Carp anglers often fish spots that they cannot reach by casting, or where a cast would scare the fish. A fishing tackle brand wants a radio-controlled bait boat to sell through tackle shops. From the bank, the angler sends it out with loose bait, a baited hook and its lead, drops everything on one spot, and brings it back. The line trails from the boat to the rod on the way out and must leave freely at the drop.

The boat works on lakes in rain and weed, often at dawn or dusk, so it must be visible from the bank. The angler also wants to read the water's depth on a separate display, and to see the remaining charge. Batteries must come out without tools, and a spare set is supplied so that fishing goes on during charging. The boat travels in a tackle bag and is carried loaded by one hand. The brand's other boats run on 7.4 V, and its service desk wants to keep to that.

| Need | Target or limit |
|---|---|
| Volume | 4,000 a year |
| Bait and tackle carried | 1 kg |
| Bait before the drop | above still water |
| Speed, loaded | at least 0.6 m/s |
| Radio reach | 200 m |
| Supply and running power | 7.4 V, 18 W |
| Running time per charge | 4 h |
| Charging, each battery from its own 30 W USB-C supply | at most 3 h |
| Packed size, length x width x height | at most 460 x 300 x 180 mm |
| Mass with one set of batteries | at most 3 kg |
| Pull on the carrying handle | 105 N |
| Factory cost with spare batteries and depth display, without tooling | at most 200 euros |

# The design

**Dropping bait without a sealed door**

1. *Two hulls, with the bait between them.* A single hull filling 70% of the 460 x 300 mm limit would sink 36 mm with 3.5 kg (3.5 l / 0.097 m²). Floor doors in it would lie under water and need a seal that survives weed. A tipping tray would put 1 kg about 130 mm off centre, a heel of 1.3 N m, and drop the line beside a propeller. With two hulls, 176 mm between centres, the bait falls through an open tunnel. The boat is 410 x 265 mm.

2. *Hull size follows the laden waterline.* The hulls are 55 mm wide at the keel and 64 mm at the top. Laden, they sink about 91 mm: 3.5 l, plus 0.24 l lost at the propellers, over 0.041 m². The hopper's floor is at 92.3 mm in front and rises 3° aft to 101.6 mm, because the bait sits aft and pulls the stern down. Motors and echo sounder go in the bows against it. A 0.38 m waterline puts the steep rise in wave drag near 0.77 m/s (0.4 √(9.81 x 0.38)), above the 0.6 m/s asked.

3. *Two doors on one bolt.* The hopper is 101 x 179 mm and about 34 mm deep, or 0.6 l level. Its doors share a bolt at the front, so one stroke drops everything. They put about 5 N on it. Friction on both faces (3 N) and the spring (3.3 N) ask 57 mN m at the 9 mm crank, before the drag of its seal; the servo is rated at 100. The crank draws the bolt 5.5 mm, and the doors overlap it by about 4 mm. The line leaves through a slot behind the hopper, and the after bridge is split below it.

**Driving and steering within 18 W**

4. *Two brushed motors, no rudder.* Different propeller speeds steer the boat and can turn it on the spot. One motor with a rudder needs another servo and hull seal, and its propeller would lie near the line. The cost limit also decides for brushed motors, driving directly without gears.

5. *34 mm propellers.* Each turns in a 40 mm high step with 2 mm of room to the roof and to the guard that keeps weed off. The motor runs free at 6,000 rpm and stalls at 33 mN m. At the expected 4,300 rpm in water it gives 9.4 mN m, against 14 rated. It then draws 1.03 A, so both take 15 W and leave nearly 3 W for the rest. The controller stops a motor that draws over 1.8 A for a second.

6. *A long shaft in a greased tube.* The 4 mm stainless shaft runs in a 10 mm aluminium tube, with a lip seal at the dry end and an acetal bush at the wet end. A 683 ball bearing takes the forward thrust. One glass-filled nylon mount holds motor, bearing and tube in line. Unscrewed, and with the shaft drawn astern, it slides 6 mm forward off the tube, which sits 5 mm deep in it, so seal and bearing can be renewed.

**Energy that lifts out**

7. *One lithium pack in each hull.* 18 W for 4 h is 72 Wh. Lead-acid at about 35 Wh/kg would weigh 2 kg and break the mass limit. Two packs of 7.4 V and 5 Ah hold 74 Wh and balance the boat; one central pack would take the hopper's place. Each slides into its own well under a magnetic hatch, one way round, onto a plug raised 7 mm off the well's floor. Charging at 2.25 A takes 19 W at 8.4 V, more than 5 V at 3 A can give, so the pack asks its supply for 15 V.

**Keeping a thin shell dry and carrying it**

8. *Two large ABS mouldings.* At 4,000 a year the moulds pay for wells, hopper, bosses and seal groove in one shot. Thermoformed shells would need these glued in. Hull walls are 2.4 mm. A 2.4 mm high silicone cord is squeezed by 0.5 mm under 23 screws at the rim and 10 round the hopper. The joint is at 108.4 mm, some 17 mm above laden water amidships.

9. *A handle that folds sideways.* A fixed grip with 47 mm of hand room tops out at 194 mm, over the 180 mm limit. Folded, it reaches 156 mm. Handle and foot are PA6-GF30; four M3 screws pass through the deck into a 3 mm stainless plate. With 105 N in line with the laden boat's centre of mass, each after screw pulls about 190 N. The grip's sides at the first finger slot see 46 MPa (105 N x 43 mm / 97 mm³), against about 60 when wet. The slot's sharp corners, left out here, need a notch factor of only 1.3 to use that up: the side notches must go, or the sides be thicker.

10. *Leads that allow opening.* Motor leads lie in slots of the floor ribs, with loops long enough to plug in while the deck is held 120 mm up. The deck's longer leads are locked in bought clips, clear of the gasket. Both motors stop a second after the link is lost. White lamps on the bows and red ones on the sterns show the boat and its heading at dusk.

**Making**

- Hull, deck, hatches, doors, guards, packs and remote shells: ABS, injection moulded with draft. Slides core the side openings; hinge pin seats in the deck are drilled in a jig.
- Handle parts, motor mounts and propellers: PA6-GF30, moulded. Bolt, crank and bush: acetal, moulded.
- Lenses and gauge window: clear PC, moulded.
- Shafts and stern tubes: turned. Backing plate: laser cut, drilled and tapped.
- Gaskets, keypad and port caps: moulded silicone. Hatch seals and line guides: die cut.
- Bought: motors, servo, cells, bearings, lip seals, couplings, switch, aerials, thumbstick, echo sounder and display.

**Assembly**

1. Bond the depth transducer into the hull. Build each motor, mount and shaft on the bench, swing it in at a slant and screw it down.
2. Slide each stern tube over its shaft from astern and bond it; fit propeller and guard.
3. Fit crank, servo and latch.
4. Fit plugs, lamps, boards, handle and doors to the deck.
5. Lay the gasket, plug in the leads, lower the deck and tighten its screws.
6. Weld the packs, slide them in and hang the hatches. Build and pair the remote.

**Check against the brief**

| Target | Verdict |
|---|---|
| 4,000 a year | moulding suits it; assembly of 16 a day (4,000 / 250) is still to be planned |
| 1 kg carried | not shown with heaped wet groundbait and lead: 0.85 l must average 1.2 kg/l, to be weighed; missed with dry boilies, which fill the hopper at an estimated 0.4 to 0.5 kg; a question to the buyer, below |
| Bait above still water | 1.3 mm at the front by calculation; to be tested |
| 0.6 m/s loaded | to be tested; the front bridge's underside, at 82 mm, drags about 9 mm under when laden, and the after bridge's slants down to 80 mm; drag against thrust is to be worked out, and the bridges raised if need be |
| 200 m reach | about 116 dB lost with aerials 1.2 and 0.05 m up, of 125 allowed; to be tested |
| 7.4 V, 18 W | voltage met; power to be tested |
| 4 h | 4.1 h (74 Wh / 18 W), with almost no reserve; at most 3.3 h if both motors pull rated torque at 1.5 A; ageing alone takes the 2 Wh to spare, so larger cells or less power are needed; to be tested |
| 3 h charge | 2.2 h at full current (5 Ah / 2.25 A), plus taper; to be tested |
| Packed size | met: 410 x 265 x 156 mm |
| 3 kg | met: 2.5 kg |
| 105 N | to be tested once the finger slots are changed; finger slot and pivot bore have the least margin |
| 200 euros | not costed; to be priced before release |
| Line leaves freely | to be tested; the guides' 0.9 mm gap must be widened if a leader catches |
| Rain, weed, dusk | to be tested: leaks, weed through the guard's slots, lamps seen from 200 m |
| Depth, charge, batteries | provided: separate display, gauge on the deck, two spare packs, no screws to undo; the depth reading's reach of 200 m is to be tested |

The narrow margin at the hopper's floor stays open: some 50 g more uses it up (1.3 mm x 0.041 m²), so the hopper's floor, and its rim with it to keep the volume, must be raised before the moulds are ordered. Waves will wet the bait, and a load heaped aft brings the water at the transom closer to the joint.

**A hopper too small for 1 kg of boilies**

For 1 kg of dry boilies the hopper needs 2 to 2.5 times its room (1 kg / 0.5 or 0.4 kg), and so a longer, wider and taller boat: the 50 mm of length and 35 mm of width left in the packed size give only 1.7 times (229 x 136 / (179 x 101)). The model doesn't have this change yet: it still shows the 0.6 l hopper in the 410 x 265 mm boat. The hull and deck moulds are not to be ordered before the buyer has said whether the 1 kg must also hold for boilies.

design.py (build123d, millimetres) builds the pieces and their assembly, and ends with product, the parts list, where each made piece names the folder of its shop programs. Its other words: bodies: what moves as one, the first standing still; joins: how the copies of a body hold; joints: a tree, each at 0 in the pose drawn; after: joints that move first; holds_by: the pair that keeps a setting, or hand, or load; stops: copies that meet at the end of a range; followers: pushed along until they touch; springs: their two ends; cables: drawn only; order: each copy with the way it comes from, and how far; show: about six seconds of the product at work; beside: lies by the product; bends: pressed aside as the other moves; limbs: a latch, tab or flap that bends as part of its piece; carries: the load of its use; yearly: how many are made in a year; spec: the ratings, loads, sizes and flows of such a product; drives: what moves each axis; tools: tool points with their payload. Part 1 of 3:

FILE: design.py
"""Radio-controlled catamaran bait boat. x across, y aft, z up from the keel; the port hull is at +x."""
import math
from functools import cache

from build123d import *


# ---- Body
LENGTH, BEAM = 410, 265
HULL_X = 88                        # centre of each hull
WALL = 2.4
COVE = WALL / 2                    # in the inside corners where two walls meet
LIP_Z, FLANGE_Z, BRIDGE_Z, ROOF_Z, RIM_Z = 106, 114, 132, 82, 108.4
BRIDGE_Y = -100                    # front edge of the bridge on the centreline
CROWN_INSET, HULL_INSET = 8, 12.6  # from the deck's edge to the foot of its crown, and to the hull's side
SCREW_INSET, SEAL_INSET = 7, 12.5  # and to the flange screws and the gasket
# The hopper takes 0.6 litre level and 0.85 heaped: 1 kg of wet bait with its lead
HOPPER_X, HOPPER_FRONT, HOPPER_BACK, HOPPER_DRAFT = 50.5, -37.5, 141.5, 1
SLOT_X, SLOT_WALL = 2.6, 2         # half the width of the line slot; its walls
WELL_GAP, STUB_X = 5.4, 9.4        # the hull's walls round hopper and slot
WELL_X, WELL_FRONT, WELL_BACK = HOPPER_X + WELL_GAP, HOPPER_FRONT - WELL_GAP, HOPPER_BACK + WELL_GAP
RAMP_Z = (99, 80)                  # under the after bridge, front and back: it meets the water only with a full hopper, and then at a slant
# A drain in the deck at each stern empties the boat when it is held bow up. It lies above the flange, and so above the water at any load
DRAIN_X, DRAIN_Z, DRAIN_Y, DRAIN_L, DRAIN_D, BUNG_D = 61, 120, 196.3, 6.5, 5, 9
GASKET, GASKET_SQUEEZE = (1.8, 2.4), 0.5

# Humps, lamp pods and hatches: y, height of the ridge, fall of the surface at HUMP_HALF from the ridge
HUMP_HALF = 31.5
HUMP = [(-205, 120, 13), (-190, 129, 13), (-178, 132.5, 12), (-150, 138.5, 9), (-120, 143.5, 11), (-92, 147, 14), (-40, 149.3, 16.3), (10, 150.2, 17),
        (60, 149.3, 16), (120, 146, 13), (170, 142, 10), (205, 138, 8)]
POD = [(-186, 146.8, 8), (-150, 147.3, 8.5), (-120, 147.5, 13), (-82, 148.2, 19)]
HATCH_Z, HATCH_HALF, LEDGE_Z = 132.6, 31, 131
HATCH = [(y, z, z - HATCH_Z) for y, z in ((-90, 149.8), (-40, 151.8), (10, 152.5), (50, 152))]
HATCH_FRONT, HATCH_BACK = HATCH[0][0], HATCH[-1][0]

# Plans are (x, y, corner radius), anticlockwise. Those of one hull are counted from its centre.
HALF_FLOAT = BEAM / 2 - HULL_X
BOW = [(-35.3, -171.5, 115), (0, -220, 21.5), (35.3, -171.5, 115), (HALF_FLOAT, -113, 340)]
DECK_PLAN = [(41.4, BRIDGE_Y, 47), *((HULL_X + u, y, r) for u, y, r in BOW), (BEAM / 2, LENGTH / 2, 18)]
SHEER = [(-HALF_FLOAT, -113, 340), *BOW, (HALF_FLOAT, LENGTH / 2, 22), (-HALF_FLOAT, LENGTH / 2, 22)]
KEEL = [(-27.5, -95, 280), (-20.5, -152, 65), (0, -185, 11), (20.5, -152, 65), (27.5, -95, 280), (27.5, 186, 10), (-27.5, 186, 10)]
BRIDGE_PLAN = [(52.9, -87, 59), (63.5, -155, 0), (80, -155, 0), (80, WELL_FRONT, 0)]
SEAL_PLAN = [*DECK_PLAN, (STUB_X - HULL_INSET, LENGTH / 2, 18), (STUB_X - HULL_INSET, WELL_BACK - HULL_INSET, 18),
             (WELL_X - HULL_INSET, WELL_BACK - HULL_INSET, -5.5), (WELL_X - HULL_INSET, WELL_FRONT + HULL_INSET, -5.5)]
POD_PLAN = [(-30.5, -84, 5), (-27, -130, 90), (-12, -170, 14), (0, -179, 10), (12, -170, 14), (27, -130, 90), (30.5, -84, 5)]
FLANGE_SCREWS = [(53, -137), (HULL_X, -200), (122, -137), *((126, y) for y in range(-75, 170, 60)), (108, 199), (63, 199), (18, 199)]
BOSS_Z, BOSS_D, SPIGOT_Z, BOSS_FLOOR = 100.8, 8.4, 105, 1.7
SPIGOT_D, SCREW_D, SCREW_HEAD, SHELL_PLAY = 5.8, 2.9, 5.5, 0.4  # the play, all round each spigot and screw, lets the two shells shrink differently
FLANGE_INSET, UNDER_RIM_Z = WALL + SHELL_PLAY + 0.05, LIP_Z + 0.1  # the hull's flange, inside the deck's lip
GATE_Y, GATE_W, GATE_ROOM = 9, 6, 1  # both shells are gated amidships, on each side; the room between the hull's gate and the deck's lip
# Ten more screws clamp the gasket round the hopper. Each stands in a flute of its wall, and is driven from the tunnel
HOPPER_MID, HOPPER_PITCH, END_SCREW_X, SCREW_OFF = (HOPPER_FRONT + HOPPER_BACK) / 2, 60, 25, 0.3
HOPPER_SCREWS = [(END_SCREW_X, HOPPER_FRONT + SCREW_OFF), *((HOPPER_X - SCREW_OFF, HOPPER_MID + k * HOPPER_PITCH) for k in (-1, 0, 1)), (END_SCREW_X, HOPPER_BACK - SCREW_OFF)]
EAR_Z, EAR_FOOT, FLUTE_Z, FLUTE_D = RIM_Z - 2.2, 102, 117.5, 15.4
PILOT, SMALL_PILOT = 2.3, 1.7      # for 2.9 and 2.2 mm thread-forming screws
PIN_SEAT, PIN_BORE = 1.95, 2.25    # 2 mm hinge pins: pressed into the deck, free in hatches and doors

# ---- Lamps. A window is its side view, (y, z, corner radius).
BOW_WINDOW = [(-190, 132.9, 0), (-168, 133.3, 40), (-147.5, 137, 1.2), (-147.5, 140.4, 1.2), (-168, 142.8, 40), (-190, 143.2, 0)]
STERN_WINDOW = [(210, 131.5, 0), (158, 129, 1.5), (158, 124, 1.5), (210, 119.5, 0)]
STERN_WINDOW_X, LENS_GAP = 72, 0.08
BOW_LAMP, STERN_LAMP = (HULL_X, -159, 138.1), (HULL_X + 6, 178, 126)  # the back of each reflector
LAMP_TAB = (0, 15, -3)             # its screw, from there

# ---- Battery wells, hatches and packs
PACK_L, PACK_W, PACK_H, PACK_STEP, PACK_LOW, PACK_SEAM, PACK_WALL = 117, 40, 62, 25, 35, 29, 2
KEY_W, KEY_H, PACK_GRIP = 7, 1.9, 5  # the rib on the low end, and the height of the grip on top
WELD_RIDGE = 0.4                   # the tub's energy director; the seam is drawn open by as much, as it is before the weld
BAY_Y, BAY_Z, BAY_L, BAY_W, BAY_R, BAY_PLAY = (HATCH_FRONT + HATCH_BACK) / 2, 72, 122.6, 43.6, 8, 0.85  # each well's mouth, and the play round a pack under it
PLUG_Y, PLUG_W, PLUG_T, PLUG_PITCH, PLUG_PROUD, PLINTH_H = -44, 10.2, 5.2, 5, 1.5, 7  # the packs' two-pole connector, on a plinth
# Each half goes in from the dry side. Unplugging draws its flange onto two bosses, and a screw in each takes the push
PLUG_FLANGE, PLUG_EARS, EAR_BOSS = 1.5, (-10, 10), 4.8
PLUG_SEAT, PLUG_TAIL, SOCKET_SEAT = -7, -11, 17  # over the well's floor
SOCKET_Z, SOCKET_L = PLINTH_H + PLUG_PROUD + 0.1, 12
HINGE_X, HINGE_Z, HINGE_Y, LUG_L = 55.2, 135.5, 58.5, 3.6  # HINGE_Y: from the hatch's middle to the inner face of each lug
MAGNET_U, MAGNET_Y, MAGNET_Z = 24, 65, 132.3
NOTCH_Y, NOTCH_R = -64, 8.5
PACK_BOARD_Y, PACK_BOARD_Z, PACK_BOARD, PACK_HOLES = 1, 53.6, (32, 62), [(-12.5, -20), (12.5, 1)]  # it hangs in the lid, parts down
PACK_PINS, PACK_PIN_Y, PACK_SENSE = (3.6, 7.56, 11.52), 17.5, (-10.5, -2)  # on that board: the JST VH plugs of cells and output, each side of the middle, and the thermistor's socket

# ---- Handle
PIVOT_Z, FOOT_Z, FOOT_X, FOOT_FRONT, CHEEK, FOOT_BASE = 144.7, 132.2, 19, -72.6, 4, 2.55
FOOT_SUNK, ROOT_R = 1.9, 1.2       # the foot's base runs on down into a pocket of the deck, and its cheeks are filleted to it
LEG_FRONT, LEG_BACK, LEG_HALF, GRIP_HALF, EDGE_R = -68.6, -51.5, 8.5, 11, 1.5
SEAM_Z, GRIP_Z, GRIP_TOP, GRIP_END = 177, 179.4, 194, 60
FOOT_BACK = LEG_BACK + 0.8 + CHEEK
GRIP_SCREWS, GRIP_SEAT = (-44, 46), GRIP_Z + 2.2  # sunk into the grip's underside
FOOT_SCREWS = [(x, y) for x in (-13.5, 13.5) for y in (-63.8, -55.5)]
PLATE_Z, PLATE_T, PLATE = FOOT_Z - FOOT_SUNK - WALL, 3, (-30, 30, -70, -46)  # backing plate

# ---- Hopper doors and release
DOOR_X, DOOR_Z, DOOR_EDGE = 47.7, 90, 3.2  # the hinge line at the front, and how far the hopper's walls end above it
DOOR_HALF, DOOR_LUG, DOOR_TOP, DOOR_PLATE, DOOR_LAP = 88.4, 85.4, 2.3, 2.6, 4
FLOOR_RISE = 3                     # degrees. The floor rises aft as the laden boat trims under way, so that the bait stays dry
FLOOR = Pos(0, HOPPER_MID - DOOR_HALF, DOOR_Z) * Rot(FLOOR_RISE, 0, 0) * Pos(0, DOOR_HALF, 0)  # the middle between the two hinge lines
KNUCKLE_Y, SPRING_GAP, COIL_R = 68, (76, 82), 1.9
BOLT_TIP, BOLT_TAIL, BOLT_HALF, BOLT_TOP, BOLT_TRAVEL = -32.2, -66, 6, 85.7, 6
NOSE_Y, NOSE_Z, RAMP = -38, 78.5, 55  # the bolt's nose, and the angle of its bevel
POCKET, POCKET_Z = (-19, 11, -79), 89
CRANK, CRANK_R, CRANK_SWING, CRANK_PIN = (-9.5, -56), 9, 36, 3.5
JOURNAL_D, JOURNAL_LEAD, GLAND_D, GLAND_L = 8, (0.5, 1.6), 10.45, 2  # an 8 x 1.5 O-ring seals the crank, which enters it by a 17 degree cone
SERVO_Z, SERVO_MID, SERVO_HOLES, SERVO_TABS = 97, 5.5, 14, 8.3
COVER_SCREWS = [(-23.8, -52), (15.8, -52)]

# ---- Drives. The motors and the echo sounder lie in the bows, against the weight of the bait: the boat trims by the bow empty, and by the stern laden
SHAFT_Z, MOTOR_Y, STEP_Y, STEP_Z = 21, -108, 132, 40
TUBE_Y, TUBE_L, TUBE_D, TUBE_BORE = -76, 219, 10, 7  # each stern tube runs from its motor's mount through the step
SEAT_D, SEAL_L, BUSH_L, BUSH_FLANGE = 8, 2, 8, 1     # its two seats: a 4 x 8 x 2 lip seal forward, a bush aft
BEARING_Y, BEARING = -80.5, (3, 7, 3)                # a 683, dry in the mount, takes the thrust
SHAFT_Y, SHAFT_D, COLLAR_Y, SHAFT_END = -91, 4, 144.5, 163  # COLLAR_Y: the shoulder that the propeller is clamped against
COUPLING_Y, COUPLING_L, COUPLING_D, SET_SCREWS = -101.5, 18, 9.5, (3, 15)
PROP_Y, PROP_D, PROP_PITCH, HUB_L = COLLAR_Y + 0.5, 34, 28, 12.5
TUBE_SOCKET, MOUNT_SLIDE = 5, 6    # unscrewed, and with the shaft drawn, a mount slides forward off its tube and lifts out: bearing, seal and grease are then renewed
MOUNT_Z, MOUNT_BASE, MOUNT_L, MOTOR_D, MOTOR_HOLES = 9, 2.2, TUBE_Y + TUBE_SOCKET - MOTOR_Y, 27.7, 8.5
MOUNT_SCREWS, MOUNT_PEGS = [(u, MOTOR_Y + y) for u in (-16, 16) for y in (7.5, 32.5)], [(u, MOTOR_Y + 17) for u in (-16, 16)]
FLOOR_RIBS, RIB_Z, CRADLE_Y = (-59, -5, 50), 23, MOTOR_Y - 28
GUARD_KEEL, GUARD_END, INLET_Y, INLET_W, INLET_LEAN = 156, 178, STEP_Y + 2, 10.5, 3  # the front slots narrow upwards, to the tabs of the screws
GUARD_SCREWS = [(-20.5, INLET_Y + INLET_W / 2), (20.5, INLET_Y + INLET_W / 2), (0, GUARD_END + 5.5)]

# ---- Ways of the leads
LEAD_SLOT, LEAD_XS, LEAD_Z = 3.3, (70, 76, 106), 18   # the hull's leads lie in slots of the floor ribs
FORK_X, FORK_Y, FORK_Z = 30, -72, 93.5                # and cross the bridge in two forks
LANE_X, LANE_CLIPS, LANE_Z = 62.4, (-57, 20), 106.8   # the deck's leads are locked in bought clips, along each battery well,
CROSSING_X, CROSSING_Y, STERN_CLIP_Y = 30, -78, 105   # in two more where they cross under the bridge, and in one towards the starboard stern
CLIP_WALL, CLIP_GAP, CLIP_H, CLIP_W, WELL_DRAFT = 1, 3.5, 16.6, 12, 0.9

# ---- Boards, switch and gauge
BOARD_AT, BOARD_SIZE, BOARD_HOLES = (HULL_X, 107.5, 118), (50, 104), [(x, y) for x in (-20.5, 20.5) for y in (-47.5, 47.5)]
SOUNDER_AT, SOUNDER_SIZE, SOUNDER_HOLES = (-HULL_X, -121, 128), (40, 48), [(x, y) for x in (-15.5, 15.5) for y in (-19.5, 19.5)]
# The radio lies on each board at RADIO_AT, with its U.FL socket at RADIO_PLUG from there. The boat's aerial lies across the ridge of the port hump, 50 mm over the laden waterline,
# and the remote's across its nose, clear of hand and cell. At 200 m the path loses 116 dB of the 125 that the radios' long-range coding allows
RADIO_AT, REMOTE_RADIO_AT, RADIO_PLUG = (0, 37.5), (0, 3.5), (6, 4.7, 4.8)
AERIAL_Y, AERIAL, REMOTE_AERIAL, AERIAL_T = 76, (36, 8), (26, 6), 0.4
SWITCH_AT = (33, 164, 125.4)
SOCKETS = {"port pack": (-8, -45), "starboard pack": (8, -45), "switch": (18, -22), "port motor": (-18, -1.5), "starboard motor": (18, -1.5), "servo": (20.5, 10),
           "port bow": (-20.5, 10), "port stern": (-20.5, 19), "starboard bow": (20.5, 19.5), "starboard stern": (20.5, 27.5), "gauge": (-20.5, 31), "sounder": (20.5, 35.5)}  # on that board
GAUGE_AT, GAUGE_BOARD, GAUGE_HOLES, GAUGE_Z = (-35, 163, 125.6), (42, 18), 17.5, 121
TRANSDUCER_AT, MONITOR_AT = (-HULL_X, -38, WALL), (191, -88, -25)

REMOTE_L, REMOTE_W, REMOTE_SEAM, REMOTE_H, REMOTE_DRAFT = 156, 48, 22.5, 32, 2
REMOTE_RIM, REMOTE_FLOOR = 3.5, 2.4  # the base's wall is wide enough for a groove
SEAM_LINE, SEAM_GROOVE, SEAM_TONGUE = REMOTE_RIM / 2, (1.4, 2.4), 0.9  # from the edge to the groove's middle; the tongue has 0.25 of play each side
SEAM_GASKET, SEAM_SQUEEZE = (1.3, 1.6), 0.4
REMOTE_WALL = SEAM_LINE + SEAM_TONGUE / 2  # of the top
REMOTE_BOARD, REMOTE_BOARD_R, REMOTE_BOARD_Z, REMOTE_LEAD, REMOTE_SCREWS = (147, 36), 8, 12.4, -52, [(x, y) for x in (-58, 14, 57) for y in (-14.5, 14.5)]
STICK_X, STICK_Z, STICK_TILT, BUTTON_X, BUTTON_YS = 45, 24, 25, 66, (-10, 0, 10)
# The land pattern of a 16 mm thumbstick (ALPS RKJXV and its like), about its axis: four legs of the frame, and three pins of each potentiometer
STICK_LEGS, LEG_HOLE, PIN_HOLE = [(x, y) for x in (-6.3, 6.3) for y in (-5, 5)], 1.5, 1
STICK_PINS = [[(-8.7, v) for v in (2.5, 0, -2.5)], [(v, -8.7) for v in (-2.5, 0, 2.5)]]
LEVEL_X, LEVEL_YS = 22, (-6, 0, 6)  # three lamps for link and charge
EYE_AT, EYE_Z = (-78.2, 19.5), REMOTE_SEAM - 2.5
STRAP, STRAP_W = [(282, -174), (256, -190), (272, -220), (318, -232), (334, -216)], 13
REMOTE_AT, SPARE_PACKS = (284, -147, 6), [(336, -299, -9), (418, -258, -9)]


# ---- Shapes that many pieces use
def both_sides(half):
    return [*half, *((-x, y, r) for x, y, r in reversed(half))]


def moved(plan, dx=0, dy=0):
    return [(x + dx, y + dy, r) for x, y, r in plan]


def oblong(x0, x1, y0, y1, r=0):
    return [(x0, y0, r), (x1, y0, r), (x1, y1, r), (x0, y1, r)]


def outline(plan, inset=0, z=0):
    """A plan as a wire of lines and arcs, set in by inset."""
    corners = []
    for k, (x, y, r) in enumerate(plan):
        here = Vector(x, y, z)
        come, go = (here - Vector(*plan[k - 1][:2], z)).normalized(), (Vector(*plan[(k + 1) % len(plan)][:2], z) - here).normalized()
        turn = math.atan2(come.cross(go).Z, come.dot(go))
        inward = Vector(-come.Y - go.Y, come.X + go.X).normalized()
        here += inward * (inset / math.cos(turn / 2))
        radius = max(r - math.copysign(1, turn) * inset, 0.4) if r else 0
        reach, sag = radius * abs(math.tan(turn / 2)), math.copysign(radius / math.cos(turn / 2) - radius, turn)
        corners.append((here - come * reach, here + inward * sag, here + go * reach))
    edges = []
    for (a, m, b), after in zip(corners, corners[1:] + corners[:1]):
        if (a - b).length > 1e-6:
            edges.append(Edge.make_three_point_arc(a, m, b))
        edges.append(Edge.make_line(b, after[0]))
    return Wire(edges)


def slab(plan, z0, z1, draft=0, inset=0):
    """A plan raised from z0 to z1, narrowing towards z1 by the draft."""
    if not draft:
        return Solid.extrude(Face(outline(plan, inset, z0)), (0, 0, z1 - z0))
    return Solid.make_loft([outline(plan, inset, z0), outline(plan, inset + abs(z1 - z0) * math.tan(math.radians(draft)), z1)], ruled=True)


def block(x0, x1, y0, y1, z0, z1, draft=0, r=0):
    return slab(oblong(min(x0, x1), max(x0, x1), min(y0, y1), max(y0, y1), r), z0, z1, draft)


def peg(start, end, d, draft=0):
    """A round of diameter d at start, narrowing towards end by the draft."""
    way = Vector(end) - Vector(start)
    at = Plane(origin=start, z_dir=way)
    if not draft:
        return Solid.make_cylinder(d / 2, way.length, at)
    return Solid.make_cone(d / 2, d / 2 - way.length * math.tan(math.radians(draft)), way.length, at)


def post(x, y, z0, z1, d, draft=0):
    return peg((x, y, z0), (x, y, z1), d, draft)


def turned(*points):
    """A section (r, z) revolved about z."""
    return Solid.revolve(Face(Wire.make_polygon([(r, 0, z) for r, z in points])), 360, Axis.Z)


def eased(solid, end, radius):
    """The solid with the edges of its lowest (0) or highest (-1) face rounded."""
    return solid.fillet(radius, solid.faces().sort_by(Axis.Z)[end].edges())


def joined(first, *others):
    return first.fuse(*others)


def coved(shape, *points, radius=COVE):
    """The solid with the edge nearest to each point rounded, as far as that edge runs on smoothly."""
    solid = shape.solid()
    return solid.fillet(radius, [min(solid.edges(), key=lambda e: e.distance_to(p)) for p in points])


def rooted(solid, plate, z, radius=COVE):
    """The two as one, with a cove all round where the solid leaves the plate's face at z."""
    both = joined(solid, plate).solid()
    face = max((f for f in both.faces().filter_by(Plane.XY) if abs(f.center().Z - z) < 0.01), key=lambda f: f.area)
    return both.fillet(radius, face.inner_wires().edges())


def across(side, x0, x1, inset=0):
    """A side view (y, z, corner radius) drawn out from x0 to x1."""
    return Plane.YZ * slab(side, x0, x1, 0, inset)


def along(front, y0, y1, draft=0):
    """A front view (x, z, corner radius) drawn out from y0 to y1."""
    return Plane.XZ * slab(front, -y0, -y1, draft)


def boss(x, y, top, root, d):
    """A screw boss of diameter d at its free end."""
    return post(x, y, top, root, d, -0.6)


def twin(shape):
    return shape.mirror(Plane.YZ)


def read(rows, y):
    """The columns of a table at y, on a smooth curve through its rows."""
    k = max(0, min(len(rows) - 2, sum(row[0] <= y for row in rows) - 1))
    before, a, b, after = rows[max(k - 1, 0)], rows[k], rows[k + 1], rows[min(k + 2, len(rows) - 1)]
    span = b[0] - a[0]
    t = (y - a[0]) / span
    return [(1 + 2 * t) * (1 - t) ** 2 * a[i] + t * t * (3 - 2 * t) * b[i]
            + span * t * (1 - t) * ((1 - t) * (b[i] - before[i]) / (b[0] - before[0]) - t * (after[i] - a[i]) / (after[0] - a[0])) for i in range(1, len(a))]


def higher(a, b, blend):
    """The higher of two surfaces, with a fillet where they are within blend of each other."""
    return max(a, b) + max(blend - abs(a - b), 0) ** 3 / (6 * blend ** 2)


def lower(a, b, blend):
    return -higher(-a, -b, blend)


def spaced(first, last, steps):
    return [first + (last - first) * k / steps for k in range(steps + 1)]


def under(height, xs, ys, depth):
    """The solid below a surface height(x, y), which is sunk by depth square to itself."""
    def sunk(x, y):
        if not depth:
            return Vector(x, y, height(x, y))
        normal = Vector(height(x - 0.5, y) - height(x + 0.5, y), height(x, y - 0.5) - height(x, y + 0.5), 1).normalized()
        return Vector(x, y, height(x, y)) - normal * depth
    skin = Face.make_surface_from_array_of_points([[sunk(x, y) for x in xs] for y in ys], tol=0.1, min_deg=3, max_deg=3)
    return Solid.extrude(skin, (0, 0, -120))


def arch(rows):
    """The surface of a hump, pod or hatch over the port hull."""
    def height(x, y):
        ridge, fall = read(rows, y)
        return ridge - fall * ((x - HULL_X) / HUMP_HALF) ** 2
    return height


# ---- Outer forms. Each takes a depth: 0 is the skin, WALL the room inside.
@cache
def crown_foot():
    edges = outline(both_sides(DECK_PLAN), CROWN_INSET).edges()
    points = [e.position_at(k / n) for e in edges for n in [1 if e.geom_type == GeomType.LINE else 14] for k in range(n + 1)]
    return [(a.X, a.Y, b.X - a.X, b.Y - a.Y) for a, b in zip(points, points[1:]) if (b - a).length > 1e-3 and max(a.X, b.X) > -20]


@cache
def crown_height(x, y):
    """The deck above its flange: a flank that rises from the foot, rolled over into the humps and the bridge."""
    x, nearest = abs(x), (1e9, 0)
    for ax, ay, dx, dy in crown_foot():
        t = max(0, min(1, ((x - ax) * dx + (y - ay) * dy) / (dx * dx + dy * dy)))
        nearest = min(nearest, (math.hypot(x - ax - t * dx, y - ay - t * dy), dx * (y - ay) - dy * (x - ax)))
    abeam = max(0, min(1, (x - HULL_X) / 32)) ** 2 * max(0, min(1, (y + 190) / 80))
    cheek = math.exp(-((y + 152) / 30) ** 2) * (1 - abeam)  # fuller beside the lamps
    flank = FLANGE_Z + math.copysign(nearest[0], nearest[1]) * (1.5 + 0.6 * cheek + 1.6 * abeam + 0.6 * max(0, min(1, y / 150)) * (1 - abeam))
    bridge = BRIDGE_Z - 0.045 * higher(y - 62, 0, 24) - 0.7 * higher(-100 - y, 0, 20) - 0.8 * higher(x - 72, 0, 10)
    top = higher(arch(HUMP)(x, y), bridge, 5)
    return higher(lower(flank, top, 16 - 9 * abeam), FLANGE_Z - 22, 24)


@cache
def crown(depth):
    return under(crown_height, spaced(-6, 129, 60), spaced(-204, 204, 136), depth)


@cache
def pod_roof(depth):
    return under(arch(POD), spaced(HULL_X - 36, HULL_X + 36, 8), spaced(-186, -82, 8), depth)


def pod_side(depth, top=152):
    return slab(moved(POD_PLAN, HULL_X), 122, top, 5, depth - 1.2)


@cache
def pod(depth):
    """The lamp pod on each bow."""
    body = (pod_side(depth) & pod_roof(depth)).solid()
    if depth < 2:
        top = max(body.faces(), key=lambda f: f.center().Z)
        body = body.fillet(2.6 - depth, [e for e in top.edges() if e.center().Y < -100])
    return body


PORT = block(0, 150, -230, 230, -10, 200)
BAY = Pos(HULL_X, BAY_Y, BAY_Z) * Rot(0, 0, 180)  # where the port pack stands, its low end aft
PACK_PLAN = oblong(-PACK_W / 2, PACK_W / 2, -PACK_L / 2, PACK_L / 2, 6.5)
KEY_PLAN = oblong(-KEY_W / 2, KEY_W / 2, -PACK_L / 2 - KEY_H, -PACK_L / 2 + 1.5, 1.2)


@cache
def deck_form(depth):
    """The port half of the deck. Below the skin it runs on under the lip."""
    flange = eased(slab(both_sides(DECK_PLAN), LIP_Z, FLANGE_Z - depth, 2, depth), -1, 3 - depth)
    ledge = block(HOPPER_X - 4.5 - depth, 150, HATCH_FRONT - 0.4 - depth, HATCH_BACK + 0.4 + depth, LEDGE_Z - depth, 170, -2)
    ledge = ledge.fillet(COVE + depth, ledge.edges().filter_by(Axis.X).group_by(Axis.Z)[0])

    def stretch(y0, y1):
        return joined(crown(depth) & block(-3, 140, y0, y1, LIP_Z + 3, 170), flange & block(-3, 140, y0, y1, 50, 170))
    # The skin is coved where the flank leaves the flange, fore and aft
    body = stretch(-210, 210) if depth else joined(*(coved(stretch(y, y + 210), (BEAM / 2 - CROWN_INSET, y + 105, FLANGE_Z)) for y in (-210, 0)))
    with BuildPart() as form:
        add(body & PORT)
        add([pod(depth), *([block(0, 145, -220, 220, 50, LIP_Z)] if depth else [])])
        add(ledge, mode=Mode.SUBTRACT)
    return form.part


def plinth(grow, top):
    """It lifts the plug above any water in the well. The pack's recess closes over it, and keeps its air like a diving bell."""
    return slab(oblong(-10, 10, PLUG_Y - 7.5, PLUG_Y + 7.5, 4.5), -3, top, 8, -grow)


def bay(grow=0):
    """The battery well, close round its pack, with a keyway for the rib."""
    top, play = LEDGE_Z + 0.5 - BAY_Z, BAY_PLAY + grow
    walls = eased(slab(PACK_PLAN, top, -grow, WELL_DRAFT, -play), 0, 1.5 + grow)
    return BAY * (joined(walls, slab(KEY_PLAN, top, 3 - grow, WELL_DRAFT, -play)) - plinth(-grow, PLINTH_H - grow))


def hinge_z(y):
    return DOOR_Z + (y - HOPPER_MID + DOOR_HALF) * math.tan(math.radians(FLOOR_RISE))


def hopper_screws():
    return [(side * x, y) for side in (1, -1) for x, y in HOPPER_SCREWS]


@cache
def hopper(grow=0):
    """It runs on below the doors."""
    shaft = slab(oblong(-HOPPER_X, HOPPER_X, HOPPER_FRONT, HOPPER_BACK, 4), BRIDGE_Z + 2, DOOR_Z - 6, HOPPER_DRAFT, -grow)
    return shaft.cut(*(eased(post(x, y, DOOR_Z - 8, FLUTE_Z - grow, FLUTE_D - 2 * grow, 1), -1, 3 - grow) for x, y in hopper_screws()))


def under_floor():
    """What lies below the hopper's walls."""
    return FLOOR * block(-60, 60, -100, 100, DOOR_EDGE, -25)


def door_lugs():
    """The hopper's port corners run on down, and carry a door's pins."""
    return [block(DOOR_X - 3.2, 60, y, y + end * 10, hinge_z(y) + DOOR_EDGE + 0.4, hinge_z(y) - 3, 1) for end in (-1, 1) for y in [HOPPER_MID + end * DOOR_LUG]]


def line_slot(grow=0, bottom=None):
    return block(-SLOT_X - grow, SLOT_X + grow, HOPPER_BACK - 4 + 2 * grow, LENGTH / 2 + 3, BRIDGE_Z - 2, bottom or hinge_z(HOPPER_BACK) + DOOR_EDGE - 1, 0.6)


def bow_window(gap=0):
    return across(BOW_WINDOW, HULL_X - 30, HULL_X + 30, gap)


def stern_window(gap=0):
    ends = slab([(STERN_WINDOW_X + 1, 150, 0), (140, 150, 0), (140, 215, 0), (STERN_WINDOW_X - 2, 215, 0)], 135, 115, 2, gap)
    return across(STERN_WINDOW, 60, 135, gap) & ends


def bow_opening():
    return bow_window() - slab(moved(POD_PLAN, HULL_X), 130, 150, 0, 6)


def stern_opening():
    return stern_window() - block(60, 112, 150, 180, 115, 135)


def seal_line(half, z0, z1, draft=0, off=0):
    """A band that follows the gasket round the boat."""
    plan = both_sides(SEAL_PLAN)
    return slab(plan, z0, z1, -draft, SEAL_INSET + off - half) - slab(plan, z0, z1, draft, SEAL_INSET + off + half)


@cache
def flange_screws():
    """The port screws, and the one on the centreline."""
    line = outline(both_sides(DECK_PLAN), SCREW_INSET)
    return [tuple(line.distance_to_with_closest_points((x, y, 0))[1])[:2] for x, y in FLANGE_SCREWS] + [(0, BRIDGE_Y + SCREW_INSET)]


def lamp_places():
    return [Pos(BOW_LAMP), Pos(STERN_LAMP) * Rot(0, 0, 180)]


def hinge_pin_way(end, d, start, stop):
    return peg((HINGE_X, BAY_Y + end * start, HINGE_Z), (HINGE_X, BAY_Y + end * stop, HINGE_Z), d)


def door_pin_way(end, d, start, stop):
    return FLOOR * peg((DOOR_X, end * start, 0), (DOOR_X, end * stop, 0), d)


def magnets():
    return [(HULL_X + MAGNET_U, BAY_Y + end * MAGNET_Y) for end in (-1, 1)]


def knuckle(y0, y1, floor, reach):
    """A round-topped lug on the hatches' hinge line."""
    return along([(HINGE_X - 2.45, floor, 0), (HINGE_X + reach + 0.15, floor, 0), (HINGE_X + reach, HINGE_Z + 2.3, 2.1), (HINGE_X - 2.3, HINGE_Z + 2.3, 2.1)], y0, y1)


# ---- Deck and hull
def lamp_screws():
    return [(place * Pos(LAMP_TAB)).position for place in lamp_places()]


def spigot():
    """A boss of the deck's flange, with its lead-in."""
    return turned((0, 0), (SPIGOT_D / 2 - 0.4, 0), (SPIGOT_D / 2, 0.4), (SPIGOT_D / 2 + 0.08, FLANGE_Z - SPIGOT_Z), (0, FLANGE_Z - SPIGOT_Z))


def board_screws():
    return [(BOARD_AT[0] + x, BOARD_AT[1] + y) for x, y in BOARD_HOLES]


def sounder_screws():
    return [(SOUNDER_AT[0] + x, SOUNDER_AT[1] + y) for x, y in SOUNDER_HOLES]


def plug_screws():
    return [(HULL_X + u, BAY_Y - PLUG_Y) for u in PLUG_EARS]


def clip_seat(x, y, turn):
    """Where a lead clip is stuck, for leads that pass x, y. Unturned, the clip stands out to -x."""
    return Pos(x, y, LANE_Z) * Rot(0, 0, turn) * Pos(CLIP_WALL + CLIP_GAP / 2, 0)


def clip_tab():
    """It hangs from the deck where no well is at hand, and leans as a well's wall does."""
    return block(0, 1.2, -CLIP_W / 2 - 0.5, CLIP_W / 2 + 0.5, 0, 36, -WELL_DRAFT)


def foot_pocket(grow=0):
    """It locates the handle's foot."""
    return slab(oblong(-FOOT_X, FOOT_X, FOOT_FRONT, FOOT_BACK), FOOT_Z + 2, FOOT_Z - FOOT_SUNK - grow, 1, -0.25 - grow)


def drain_pad():
    """The flat seat of a bung, on the deck's after flank."""
    half, low = BUNG_D / 2 + 0.8, DRAIN_Z - 4.8
    seat = [(DRAIN_X - half, low, 0), (DRAIN_X + half, low, 0), (DRAIN_X + half - 0.2, DRAIN_Z + half, half - 0.4), (DRAIN_X - half + 0.2, DRAIN_Z + half, half - 0.4)]
    return along(seat, DRAIN_Y - DRAIN_L + 1, DRAIN_Y + 1) & block(DRAIN_X - 9, DRAIN_X + 9, DRAIN_Y - 9, DRAIN_Y + 0.05, low, BRIDGE_Z, 0.6)


def drain_way():
    return peg((DRAIN_X, DRAIN_Y + 1, DRAIN_Z), (DRAIN_X, DRAIN_Y - DRAIN_L - 0.3, DRAIN_Z), DRAIN_D, 0.5)


def gate_pocket():
    """Inside the deck's lip, for the stub of the hull's gate"""
    edge = BEAM / 2 - FLANGE_INSET
    return block(edge - 2, edge + GATE_ROOM, GATE_Y - GATE_W, GATE_Y + GATE_W, LIP_Z - 0.5, RIM_Z + 0.5, 2, 1)


def gauge_seat():
    """The frame under the gauge's window and a boss at each end of it, rooted in the skin where that rises into the hump"""
    x, y, z = GAUGE_AT
    seat = joined(block(x - 16, x + 16, y - 6.5, y + 6.5, z - 2, 152, 0, 2), *(boss(x + end, y, GAUGE_Z, 152, 4.6) for end in (-GAUGE_HOLES, GAUGE_HOLES)))
    return twin(twin(seat) & crown(WALL / 2))


def deck_room():
    """The room under the port half, coved along the well, the ledge, the hopper and the line slot."""
    z, side = LEDGE_Z - WALL, HOPPER_X + WALL
    room = deck_form(WALL).cut(bay(WALL), hopper(WALL) - under_floor().cut(*door_lugs()), line_slot(SLOT_WALL, LIP_Z), block(-1, HOPPER_X, WELL_FRONT, HOPPER_FRONT, z, BRIDGE_Z))
    bow = block(-10, 150, -230, HATCH_FRONT + 2 * WALL, -10, 200)
    corners = [(HULL_X + BAY_W / 2, BAY_Y), (HULL_X, BAY_Y + BAY_L / 2 + WALL), (HULL_X + HATCH_HALF, BAY_Y), (side, BAY_Y), (side, HOPPER_BACK - 20), (SLOT_X + SLOT_WALL, HOPPER_BACK + 20)]
    return joined(coved(room - bow, *((x, y, z) for x, y in corners)), room & bow)


@cache
def deck_half():
    """All that port and starboard have alike."""
    lugs, mouth = door_lugs(), slab(PACK_PLAN, LEDGE_Z + 0.5 - BAY_Z, LEDGE_Z - 2 - BAY_Z, 22, -BAY_PLAY - 0.95)
    with BuildPart() as room:
        add(deck_room())
        add([seal_line(0.6, RIM_Z + GASKET[1] - GASKET_SQUEEZE, 140, 0.5),  # the tongue that presses the gasket
             *(Pos(x, y, SPIGOT_Z) * spigot() for x, y in flange_screws()),
             *(post(x, y, RIM_Z, BRIDGE_Z + 1, SPIGOT_D, -0.5) for x, y in HOPPER_SCREWS),
             *(boss(*t, 152, 4.8) for t in lamp_screws()),
             *(boss(x, y, BAY_Z + PLUG_SEAT, BAY_Z - 1, EAR_BOSS) for x, y in plug_screws()),
             *(post(x, y, LEDGE_Z - 3.4, LEDGE_Z, 8.4) for x, y in magnets()), clip_seat(CROSSING_X, CROSSING_Y, 90) * clip_tab(),
             block(DRAIN_X - 5.5, DRAIN_X + 5.5, DRAIN_Y - DRAIN_L, DRAIN_Y, DRAIN_Z - 5, BRIDGE_Z, -0.5),  # behind the drain, for the bung's bead
             block(-1, FOOT_X + 2.6, FOOT_FRONT - 2.6, WELL_FRONT, PLATE_Z, BRIDGE_Z + 1),  # seat of the backing plate, and ribs over its ends
             *(block(FOOT_X, PLATE[1] + 1.5, y - 0.7, y + 0.7, PLATE_Z, BRIDGE_Z + 1) for y in (-66, -57, -48)),
             *(block(PLATE[1] + 1, 66, y - 0.6, y + 0.6, 122, 140, -0.5) for y in (-66, -48))], mode=Mode.SUBTRACT)  # ribs from there to the well
    with BuildPart() as half:
        add([deck_form(0), slab(both_sides(DECK_PLAN), 60, LIP_Z + 1, 0, WALL + 0.6) & PORT, block(0, FOOT_X + 1, FOOT_FRONT - 1, FOOT_BACK + 1, FOOT_Z - 2.2, FOOT_Z)])
        add([room.part, bay(), BAY * mouth, hopper().cut(*lugs), line_slot(), foot_pocket()], mode=Mode.SUBTRACT)
        add([drain_pad(), *(knuckle(BAY_Y + end * HINGE_Y, BAY_Y + end * (HINGE_Y + LUG_L), LEDGE_Z - 1, 2.3) for end in (-1, 1))])
        add([*(post(x, y, SPIGOT_Z, FLANGE_Z - 1.4, PILOT) for x, y in flange_screws()),
             *(post(x, y, RIM_Z, FLUTE_Z - 2.2, PILOT) for x, y in HOPPER_SCREWS),
             *(post(*t, t.Z + 6.5, SMALL_PILOT) for t in lamp_screws()),
             *(post(x, y, BAY_Z + PLUG_SEAT, BAY_Z - 1.4, SMALL_PILOT) for x, y in plug_screws()),
             *(post(x, y, MAGNET_Z - 3, LEDGE_Z + 1, 6.1) for x, y in magnets()),
             *(post(x, y, PLATE_Z - 1, FOOT_Z + 1, 3.4) for x, y in FOOT_SCREWS if x > 0),
             BAY * Pos(0, PLUG_Y) * plug_body(0, PLINTH_H + 1, 0.1), bow_opening(), stern_opening(), drain_way(), gate_pocket()], mode=Mode.SUBTRACT)
    return half.part


@cache
def moulded_deck():
    (sx, sy, sz), (gx, gy, gz) = SWITCH_AT, GAUGE_AT
    with BuildPart() as port:
        add([deck_half(), post(sx, sy, sz - WALL, sz + 0.4, 24), *(boss(x, y, BOARD_AT[2], 152, 5.8) & crown(WALL / 2) for x, y in board_screws())])
        add([post(x, y, BOARD_AT[2], BOARD_AT[2] + 8, PILOT) for x, y in board_screws()], mode=Mode.SUBTRACT)  # control board
        add([post(sx, sy, sz, sz + 5, 19, -3), post(sx, sy, sz - 4, sz + 1, 16.2)], mode=Mode.SUBTRACT)  # main switch
    with BuildPart() as starboard:
        add([twin(deck_half()), gauge_seat()])
        add([block(gx - 13, gx + 13, gy - 4.5, gy + 4.5, gz, gz + 4, 0, 2), block(gx - 11, gx + 11, gy - 2.5, gy + 2.5, gz - 3, gz + 1, 0, 1),
             *(post(gx + x, gy, GAUGE_Z, gz + up, SMALL_PILOT) for x, up in ((-GAUGE_HOLES, 1.2), (GAUGE_HOLES, 0.2)))], mode=Mode.SUBTRACT)  # battery gauge
        add([twin((clip_seat(LANE_X, STERN_CLIP_Y, 0) * clip_tab()) & crown(WALL / 2)), *(twin(boss(-x, y, SOUNDER_AT[2], 152, 5.8) & pod_roof(WALL / 2)) for x, y in sounder_screws())])
        add([post(x, y, SOUNDER_AT[2], SOUNDER_AT[2] + 11.5, PILOT) for x, y in sounder_screws()], mode=Mode.SUBTRACT)  # echo sounder
    skin = [f for half in (port, starboard) for f in half.faces() if f.geom_type != GeomType.PLANE or abs(f.center().X) > 0.001]  # all but the section on the centreline
    return Solid(Shell(skin)).clean()


def make_deck():
    """The seats of the doors' and the hatches' pins are drilled."""
    holes = [way for end in (-1, 1) for way in (door_pin_way(end, PIN_SEAT, DOOR_LUG - 0.5, DOOR_LUG + 7), hinge_pin_way(end, PIN_SEAT, HINGE_Y - 1, HINGE_Y + LUG_L + 1))]
    return moulded_deck().cut(*holes, *map(twin, holes))


@cache
def float_form(depth):
    """The port hull."""
    body = Solid.make_loft([outline(moved(KEEL, HULL_X), depth, depth), outline(moved(SHEER, HULL_X), HULL_INSET + depth, RIM_Z)], ruled=True)
    return eased(body, 0, 7 - depth)


def propeller_step(grow=0):
    return across([(STEP_Y - 1.8, -5, 0), (220, -5, 0), (220, STEP_Z, 0), (STEP_Y, STEP_Z, 1.5)], 40, 140, -grow)


def latch_pocket(depth):
    return block(POCKET[0] - depth, POCKET[1] + depth, POCKET[2] - depth, HOPPER_FRONT + 6, ROOF_Z - 1, POCKET_Z + depth, 2, 2 + depth)


def bridge_form(depth):
    bridge = slab(both_sides(BRIDGE_PLAN), RIM_Z, ROOF_Z + depth, 3, depth)
    floor = bridge.faces().sort_by(Axis.Z)[0]
    return bridge.fillet(5 - depth, [e for e in floor.edges() if -150 < e.center().Y < -80 and abs(e.center().X) < 70])


def stub_form(depth):
    """The port half of the after bridge."""
    transom = LENGTH / 2 - HULL_INSET - 1.5
    ramp = Pos(0, WELL_BACK, RAMP_Z[0]) * Rot(-math.degrees(math.atan2(RAMP_Z[0] - RAMP_Z[1], transom - WELL_BACK)), 0, 0)
    stub = (slab(oblong(STUB_X, 80, WELL_BACK, transom, 7), RIM_Z, 70, 2, depth) & (ramp * block(0, 90, -30, 80, depth, 50))).solid()
    return eased(stub, 0, 4 - depth)


@cache
def hull_form(depth):
    """Both hulls, the bridge with its latch pocket, and the two halves of the after bridge."""
    port = joined(float_form(depth) - propeller_step(depth), stub_form(depth))
    return joined(bridge_form(depth) - latch_pocket(depth), port, twin(port))


def hull_skin():
    """Its outside, coved under the flange, along the tunnel's roof and in the latch pocket."""
    flange = slab(both_sides(DECK_PLAN), UNDER_RIM_Z, RIM_Z, 0, FLANGE_INSET).cut(
        block(-WELL_X + 2.5, WELL_X - 2.5, WELL_FRONT + 2.5, WELL_BACK - 2.5, 100, 112, 0, 4), block(-STUB_X + 2.5, STUB_X - 2.5, 130, 220, 100, 112))
    bridge, *port = (rooted(form & block(-140, 140, -210, 210, LIP_Z - WALL, RIM_Z), flange, UNDER_RIM_Z) for form in (bridge_form(0.05), float_form(0.05), stub_form(0.05)))
    corners = [(WELL_X, WELL_FRONT - 20, ROOF_Z), (WELL_X, WELL_FRONT, ROOF_Z + 10), (WELL_X, WELL_BACK + 20, sum(RAMP_Z) / 2)]
    body = coved(hull_form(0), (POCKET[1], CRANK[1], POCKET_Z), *((side * x, y, z) for side in (1, -1) for x, y, z in corners))
    return joined(body, bridge, *port, *map(twin, port))


def hull_room():
    """Its inside, coved round the steps, the latch pocket and the bridge's after wall."""
    floor = ROOF_Z + WALL
    pocket = rooted(latch_pocket(WALL), block(-40, 40, -95, -20, ROOF_Z - 2, floor), floor)
    bridge = coved(bridge_form(WALL), (0, WELL_FRONT - WALL, floor)) - pocket
    port = joined(coved(float_form(WALL) - propeller_step(WALL), (HULL_X, STEP_Y - WALL, WALL)), stub_form(WALL))
    return joined(bridge, port, twin(port))


def all_flange_screws():
    return flange_screws() + [(-x, y) for x, y in flange_screws() if x]


def each_hull(points):
    return [(side * HULL_X + u, y) for side in (-1, 1) for u, y in points]


def servo_posts():
    return [(CRANK[0] + SERVO_MID + x, CRANK[1]) for x in (-SERVO_HOLES, SERVO_HOLES)]


def tube_way(side, stop):
    """The stern tube's seat in the step."""
    return peg((side * HULL_X, STEP_Y - 6, SHAFT_Z), (side * HULL_X, stop, SHAFT_Z), TUBE_D + 0.2)


def flange_boss(x, y):
    """Its screw is sunk in it, and a web ties it to the hull's side."""
    inward = outline(both_sides(DECK_PLAN), HULL_INSET).distance_to_with_closest_points((x, y, 0))[1] - Vector(x, y)
    web = Rot(0, 0, math.degrees(math.atan2(inward.Y, inward.X))) * block(2, 9, -0.8, 0.8, LIP_Z + 0.5, BOSS_Z + 1, 1)
    return Pos(x, y) * joined(eased(post(0, 0, LIP_Z + 0.5, BOSS_Z, BOSS_D, 1), 0, 0.5), web)


def crank_gland():
    """The crank's bore and the O-ring's seat, each with its lead-in."""
    seat, bore = GLAND_D / 2, JOURNAL_D / 2 + 0.125
    return Pos(*CRANK, POCKET_Z) * turned((0, -1), (seat + 0.2, -1), (seat + 0.2, 0), (seat, 0.45), (seat, GLAND_L), (bore + 0.15, GLAND_L), (bore, GLAND_L + 0.4), (bore, 7), (0, 7))


def ear(x, y):
    """It stands out from the hull's wall into a flute of the hopper."""
    to_wall = math.copysign(90, y) if abs(x) == END_SCREW_X else 90 - math.copysign(90, x)
    return Pos(x, y) * Rot(0, 0, to_wall) * joined(post(0, 0, RIM_Z, EAR_FOOT, BOSS_D, 1), block(1, 7, -2.8, 2.8, RIM_Z, EAR_FOOT, 1))


def floor_rib(side, y):
    """Notched for the stern tube; its slots hold the leads."""
    rib = block(side * (HULL_X - 35), side * (HULL_X + 35), y - 0.55, y + 0.55, RIB_Z, 1, -0.6)
    gaps = [(HULL_X, TUBE_D + 3, SHAFT_Z), *((x, LEAD_SLOT, LEAD_Z) for x in LEAD_XS)]
    return rib.cut(*(block(side * x - w / 2, side * x + w / 2, y - 2, y + 2, z - w / 2, RIB_Z + 1, -0.5) for x, w, z in gaps))

@cache
def make_hull():
    inside, hole, sunk = hull_form(WALL / 2), SCREW_D + 2 * SHELL_PLAY, SCREW_HEAD + 2 * SHELL_PLAY
    with BuildPart() as hull:
        add(hull_skin())
        add([flange_boss(x, y) for x, y in all_flange_screws()])
        add(hull_room(), mode=Mode.SUBTRACT)
        add([seal_line(0.5, RIM_Z, RIM_Z + GASKET[1], 0, off) for off in (-1.6, 1.6)])  # the gasket's groove
        add([ear(x, y) for x, y in hopper_screws()])
        # floor ribs, and one under each motor; a seat for each stern tube; the rib that keeps the bolt down; forks for the leads
        add([floor_rib(side, y) & inside for side in (-1, 1) for y in FLOOR_RIBS])
        add([block(x - 35, x + 35, y - 0.65, y + 0.65, SHAFT_Z - MOTOR_D / 2 - 0.05, 1, -1) & inside for x, y in each_hull([(0, CRADLE_Y)])])
        add([block(x - 9, x + 9, STEP_Y - 5.2, STEP_Y - 2.6, 1.5, SHAFT_Z + 9, 0.5) for x in (-HULL_X, HULL_X)])
        add(block(0.5 - BOLT_HALF, BOLT_HALF - 0.5, WELL_FRONT - 3.4, WELL_FRONT - 1.4, POCKET_Z + 1, BOLT_TOP + 0.25, 1))
        add([block(x - 3, x + 3, FORK_Y + end * LEAD_SLOT / 2, FORK_Y + end * (LEAD_SLOT / 2 + 1.2), FORK_Z + 7, ROOF_Z + 1, -0.5) for x in (-FORK_X, FORK_X) for end in (-1, 1)])
        # bosses for mounts, guards, latch cover, crank and servo; the pegs that locate the mounts
        add([boss(x, y, MOUNT_Z, 1.5, 6.2) for x, y in each_hull(MOUNT_SCREWS)])
        add([eased(post(x, y, MOUNT_Z + MOUNT_BASE + 1, 1.5, 2.9, -0.5), -1, 0.8) for x, y in each_hull(MOUNT_PEGS)])
        add([boss(x, y, STEP_Z + 8.5, STEP_Z + 1, 6) for x, y in each_hull(GUARD_SCREWS)])
        add([boss(x, y, ROOF_Z + 8.5, ROOF_Z + 1, 6) for x, y in COVER_SCREWS])
        add([post(*CRANK, POCKET_Z + 1, POCKET_Z + 5.5, 13.6, 1), *(boss(x, y, SERVO_Z + SERVO_TABS, POCKET_Z + 1, 4.6) for x, y in servo_posts())])
        holes = [h for x, y in all_flange_screws() for h in (post(x, y, SPIGOT_Z, RIM_Z + 0.1, SPIGOT_D + 2 * SHELL_PLAY, -0.5), post(x, y, BOSS_Z, RIM_Z, hole), post(x, y, SPIGOT_Z - BOSS_FLOOR, BOSS_Z - 1, sunk))]
        holes += [h for x, y in hopper_screws() for h in (post(x, y, BOSS_Z, RIM_Z, hole), post(x, y, EAR_Z, BOSS_Z - 1, sunk, -0.5))]
        holes += [post(x, y, 1.7, MOUNT_Z, PILOT) for x, y in each_hull(MOUNT_SCREWS)]
        holes += [post(x, y, STEP_Z, STEP_Z + 6.9, PILOT) for x, y in each_hull(GUARD_SCREWS)]
        holes += [post(x, y, ROOF_Z, ROOF_Z + 6.9, PILOT) for x, y in COVER_SCREWS]
        holes += [post(x, y, SERVO_Z + SERVO_TABS - 8, SERVO_Z + SERVO_TABS, SMALL_PILOT) for x, y in servo_posts()]
        add([*holes, crank_gland(), *(tube_way(side, STEP_Y + 2) for side in (-1, 1))], mode=Mode.SUBTRACT)
    return hull.part


def make_drain_bung():
    """Its hollow stem, along -z, is squeezed in the drain, and its bead springs out behind the wall"""
    r, head = DRAIN_D / 2, BUNG_D / 2
    with BuildPart() as bung:
        add(turned((0, 5.5), (3, 5.5), (3, 4.3), (1.8, 3.5), (1.8, 1.8), (head - 0.6, 1.8), (head, 1.2), (head, 0), (r + 0.2, 0), (r + 0.2, -DRAIN_L),
                   (r + 0.6, -DRAIN_L - 0.6), (r - 0.5, -DRAIN_L - 2.4), (1.2, -DRAIN_L - 2.4), (1, -1), (0, -1)))
    return bung.part


def make_gasket():
    """A cord that the deck's tongue presses into the hull's groove"""
    with BuildPart() as gasket:
        add(seal_line(GASKET[0] / 2, RIM_Z, RIM_Z + GASKET[1]))
        fillet(gasket.edges().group_by(Axis.Z)[0] + gasket.edges().group_by(Axis.Z)[-1], 0.6)
    return gasket.part


def make_lead_clip():
    """Its back, on x = 0, is self-adhesive. Its gate swings open for the leads, and latches over a catch"""
    near, far = -CLIP_WALL, -CLIP_WALL - CLIP_GAP
    gate = [(near, CLIP_H, 0), (far - CLIP_WALL, CLIP_H, 1.5), (far - CLIP_WALL, 0, 1), (near - 0.8, 0, 0), (near - 0.8, 0.6, 0), (near - 0.2, 0.6, 0), (near - 0.2, 1.2, 0),
            (far, 1.2, 0.4), (far, CLIP_H - CLIP_WALL, 0.5), (near, CLIP_H - CLIP_WALL, 0)]
    with BuildPart() as clip:
        add([block(near, 0, -CLIP_W / 2, CLIP_W / 2, 0, CLIP_H), along(gate, -3, 3), block(near - 0.7, near, -3, 3, 0, 0.5)])
    return clip.part


def make_aerial():
    """A flexible dipole, stuck to the inside of the hump"""
    with BuildPart() as aerial:
        add(crown(WALL) & block(HULL_X - AERIAL[0] / 2, HULL_X + AERIAL[0] / 2, AERIAL_Y - AERIAL[1] / 2, AERIAL_Y + AERIAL[1] / 2, BRIDGE_Z, 160))
        add(Pos(0, 0, -AERIAL_T) * crown(WALL), mode=Mode.SUBTRACT)
    return aerial.part


def plug_body(z0, z1, gap=0):
    """The outline of the packs' connector, keyed by two round corners."""
    w, t = PLUG_W / 2 + gap, PLUG_T / 2 + gap
    return slab([(-w, -t, 0.5), (w, -t, 0.5), (w, t, 2.3), (-w, t, 2.3)], z0, z1)


# ---- Hatches
@cache
def hatch_form(depth):
    return under(arch(HATCH), spaced(HULL_X - 38, HULL_X + 38, 8), spaced(HATCH_FRONT - 4, HATCH_BACK + 4, 8), depth)


def bay_band(inner, outer, z0, z1, draft=0):
    plan = oblong(HULL_X - BAY_W / 2, HULL_X + BAY_W / 2, BAY_Y - BAY_L / 2, BAY_Y + BAY_L / 2, BAY_R)
    return slab(plan, z0, z1, -draft, -outer) - slab(plan, z0, z1, draft, -inner)


@cache
def make_port_hatch():
    with BuildPart() as hatch:
        add(hatch_form(0) & block(HULL_X - 36, HULL_X + 36, HATCH_FRONT - 0.15, HATCH_BACK + 0.15, HATCH_Z - 9, 160, 1))
        fillet(hatch.edges().sort_by(Axis.Z)[-2:], 1.2)  # both ends are rolled over
        add(block(HULL_X - HATCH_HALF, HULL_X + HATCH_HALF, HATCH_FRONT - 2, HATCH_BACK + 2, HATCH_Z, 160, 1), mode=Mode.INTERSECT)
        add(hatch_form(2), mode=Mode.SUBTRACT)
        add(slab(oblong(HULL_X + 25.6, HULL_X + 45, NOTCH_Y - NOTCH_R, NOTCH_Y + NOTCH_R, 8), HATCH_Z - 1, 150, -2), mode=Mode.SUBTRACT)  # finger notch
        add([block(HINGE_X, HINGE_X + 4.2, BAY_Y + end * (HINGE_Y - 0.3), BAY_Y + end * (HINGE_Y + LUG_L + 0.5), 130, 140) for end in (-1, 1)], mode=Mode.SUBTRACT)
        add(bay_band(1.1, 2.3, MAGNET_Z, 155, 0.7) & hatch_form(1))  # the rib that presses the seal
        add(block(HULL_X - 0.6, HULL_X + 0.6, BAY_Y - 14, BAY_Y + 12, BAY_Z + PACK_H + PACK_GRIP + 0.6, 155, -0.5) & hatch_form(1))  # keeps the pack on its plug
        add([post(x, y, MAGNET_Z, 150, 8.2, -0.8) & hatch_form(1) for x, y in magnets()])
        for end in (-1, 1):
            add(knuckle(BAY_Y + end * (HINGE_Y - 0.3), BAY_Y + end * (HINGE_Y - 7), HATCH_Z, 4.3) & block(40, 70, BAY_Y + end * (HINGE_Y - 6.3), BAY_Y + end * 70, HATCH_Z, 140, 1))
        add([h for x, y in magnets() for h in (post(x, y, MAGNET_Z, MAGNET_Z + 3, 6.1), post(x, y, MAGNET_Z + 2, 150, 4.6, 1) & hatch_form(2))], mode=Mode.SUBTRACT)
        add([hinge_pin_way(end, PIN_BORE, HINGE_Y - 5, HINGE_Y) for end in (-1, 1)], mode=Mode.SUBTRACT)
    return hatch.part


def make_starboard_hatch():
    with BuildPart() as hatch:
        add(make_port_hatch())
        mirror(about=Plane.YZ, mode=Mode.REPLACE)
    return hatch.part


SEAL_SIZE, GUIDE_SIZE = (BAY_W + 12.4, BAY_L + 12.4), (20, 32)
SEAL_CORNER = [(SEAL_SIZE[0] / 2, MAGNET_Y - 8.5, 2), (MAGNET_U - 9, SEAL_SIZE[1] / 2, 2)]  # cut back from the magnets
SEAL_OUTLINE = both_sides([*((x, -y, r) for x, y, r in reversed(SEAL_CORNER)), *SEAL_CORNER])


def make_hatch_seal():
    """Foam, pressed by the hatch's rib"""
    with BuildPart() as seal:
        add(slab(SEAL_OUTLINE, 0, 2))
        with BuildSketch():
            RectangleRounded(BAY_W, BAY_L, BAY_R)
        extrude(amount=2, mode=Mode.SUBTRACT)
    return seal.part


# ---- Lamps and gauge
def make_bow_lens():
    with BuildPart() as lens:
        add(pod(0) & bow_window(LENS_GAP))
        add(pod(WALL), mode=Mode.SUBTRACT)
        add([peg((x, -165, BOW_LAMP[2] + 0.4), (x, -153, BOW_LAMP[2] + 0.4), 2.4, 1) & pod(0.8) for x in (HULL_X - 14.4, HULL_X + 14.4)])  # a stud behind each tail
    return lens.part


@cache
def make_port_stern_lens():
    with BuildPart() as lens:
        add(crown(0) & stern_window(LENS_GAP))
        add(crown(WALL), mode=Mode.SUBTRACT)
    return lens.part


def make_starboard_stern_lens():
    with BuildPart() as lens:
        add(make_port_stern_lens())
        mirror(about=Plane.YZ, mode=Mode.REPLACE)
    return lens.part


def reflector_cup(depth):
    rows = [(-depth, 4.8, 4.4), (-4.5, 8.2, 4.5), (-8 - depth, 9.6, 4.6)]
    return Solid.make_loft([Plane.XZ * outline(oblong(-w, w, -h, h, 3), depth, -y) for y, w, h in rows])


def make_reflector():
    """The lamp looks to -y, and its flange lies on y = 0."""
    x, y, z = LAMP_TAB
    with BuildPart() as reflector:
        add(reflector_cup(0))
        add(along(oblong(-4, 4, z - 1.55, z + 0.15), -1, y + 3, 0.54))
        add([reflector_cup(1.1), peg((0, 1, 0), (0, -3, 0), 5.05), block(x - 1.2, x + 1.2, y - 1.3, y + 5, z - 3, z + 1, 0, 1.1)], mode=Mode.SUBTRACT)
    return reflector.part


def make_gauge_window():
    with BuildPart() as window:
        add([block(-12.9, 12.9, -4.4, 4.4, 0, 1.4, 0, 2), block(-10.9, 10.9, -2.4, 2.4, 0, -1.6, 0, 1)])
    return window.part


def make_line_guide():
    with BuildPart() as guide:
        with BuildSketch():
            RectangleRounded(*GUIDE_SIZE, 1.5)
        extrude(amount=2)
    return guide.part


# ---- Handle
def handle_side(depth):
    """The grip seen from the side, less depth over its front and top."""
    return [(LEG_FRONT + depth, SEAM_Z, 0), (LEG_BACK, SEAM_Z, 0), (LEG_BACK + 2.4, GRIP_Z, 0), (GRIP_END - 5, GRIP_Z, 12), (GRIP_END, GRIP_TOP - 1.4 - depth, 0),
            (LEG_FRONT + 1.6 + depth, GRIP_TOP - depth, 16 - depth)]


def grip_width(depth=0):
    return block(-GRIP_HALF + depth, GRIP_HALF - depth, -90, 90, SEAM_Z, GRIP_TOP + 1, 1)


def leg_front(depth):
    """The leg seen from the front: round about the pivot, and widening to the grip."""
    low = PIVOT_Z - LEG_HALF
    half = LEG_HALF - (GRIP_HALF - LEG_HALF) * LEG_HALF / (SEAM_Z - PIVOT_Z)
    return [(-half + depth, low + depth, 8 - depth), (half - depth, low + depth, 8 - depth), (GRIP_HALF - depth, SEAM_Z - depth / 3, 0), (-GRIP_HALF + depth, SEAM_Z - depth / 3, 0)]


def finger_slots():
    """Open through the floor, and notched into both sides."""
    return [block(-half, half, y - 6, y + 6, GRIP_Z - 1, GRIP_Z + top, 8) for y in range(-32, 37, 17) for half, top in ((9, 2.6), (14, 1.8))]


def pivot_way(d, y0, y1):
    return peg((0, y0, PIVOT_Z), (0, y1, PIVOT_Z), d)
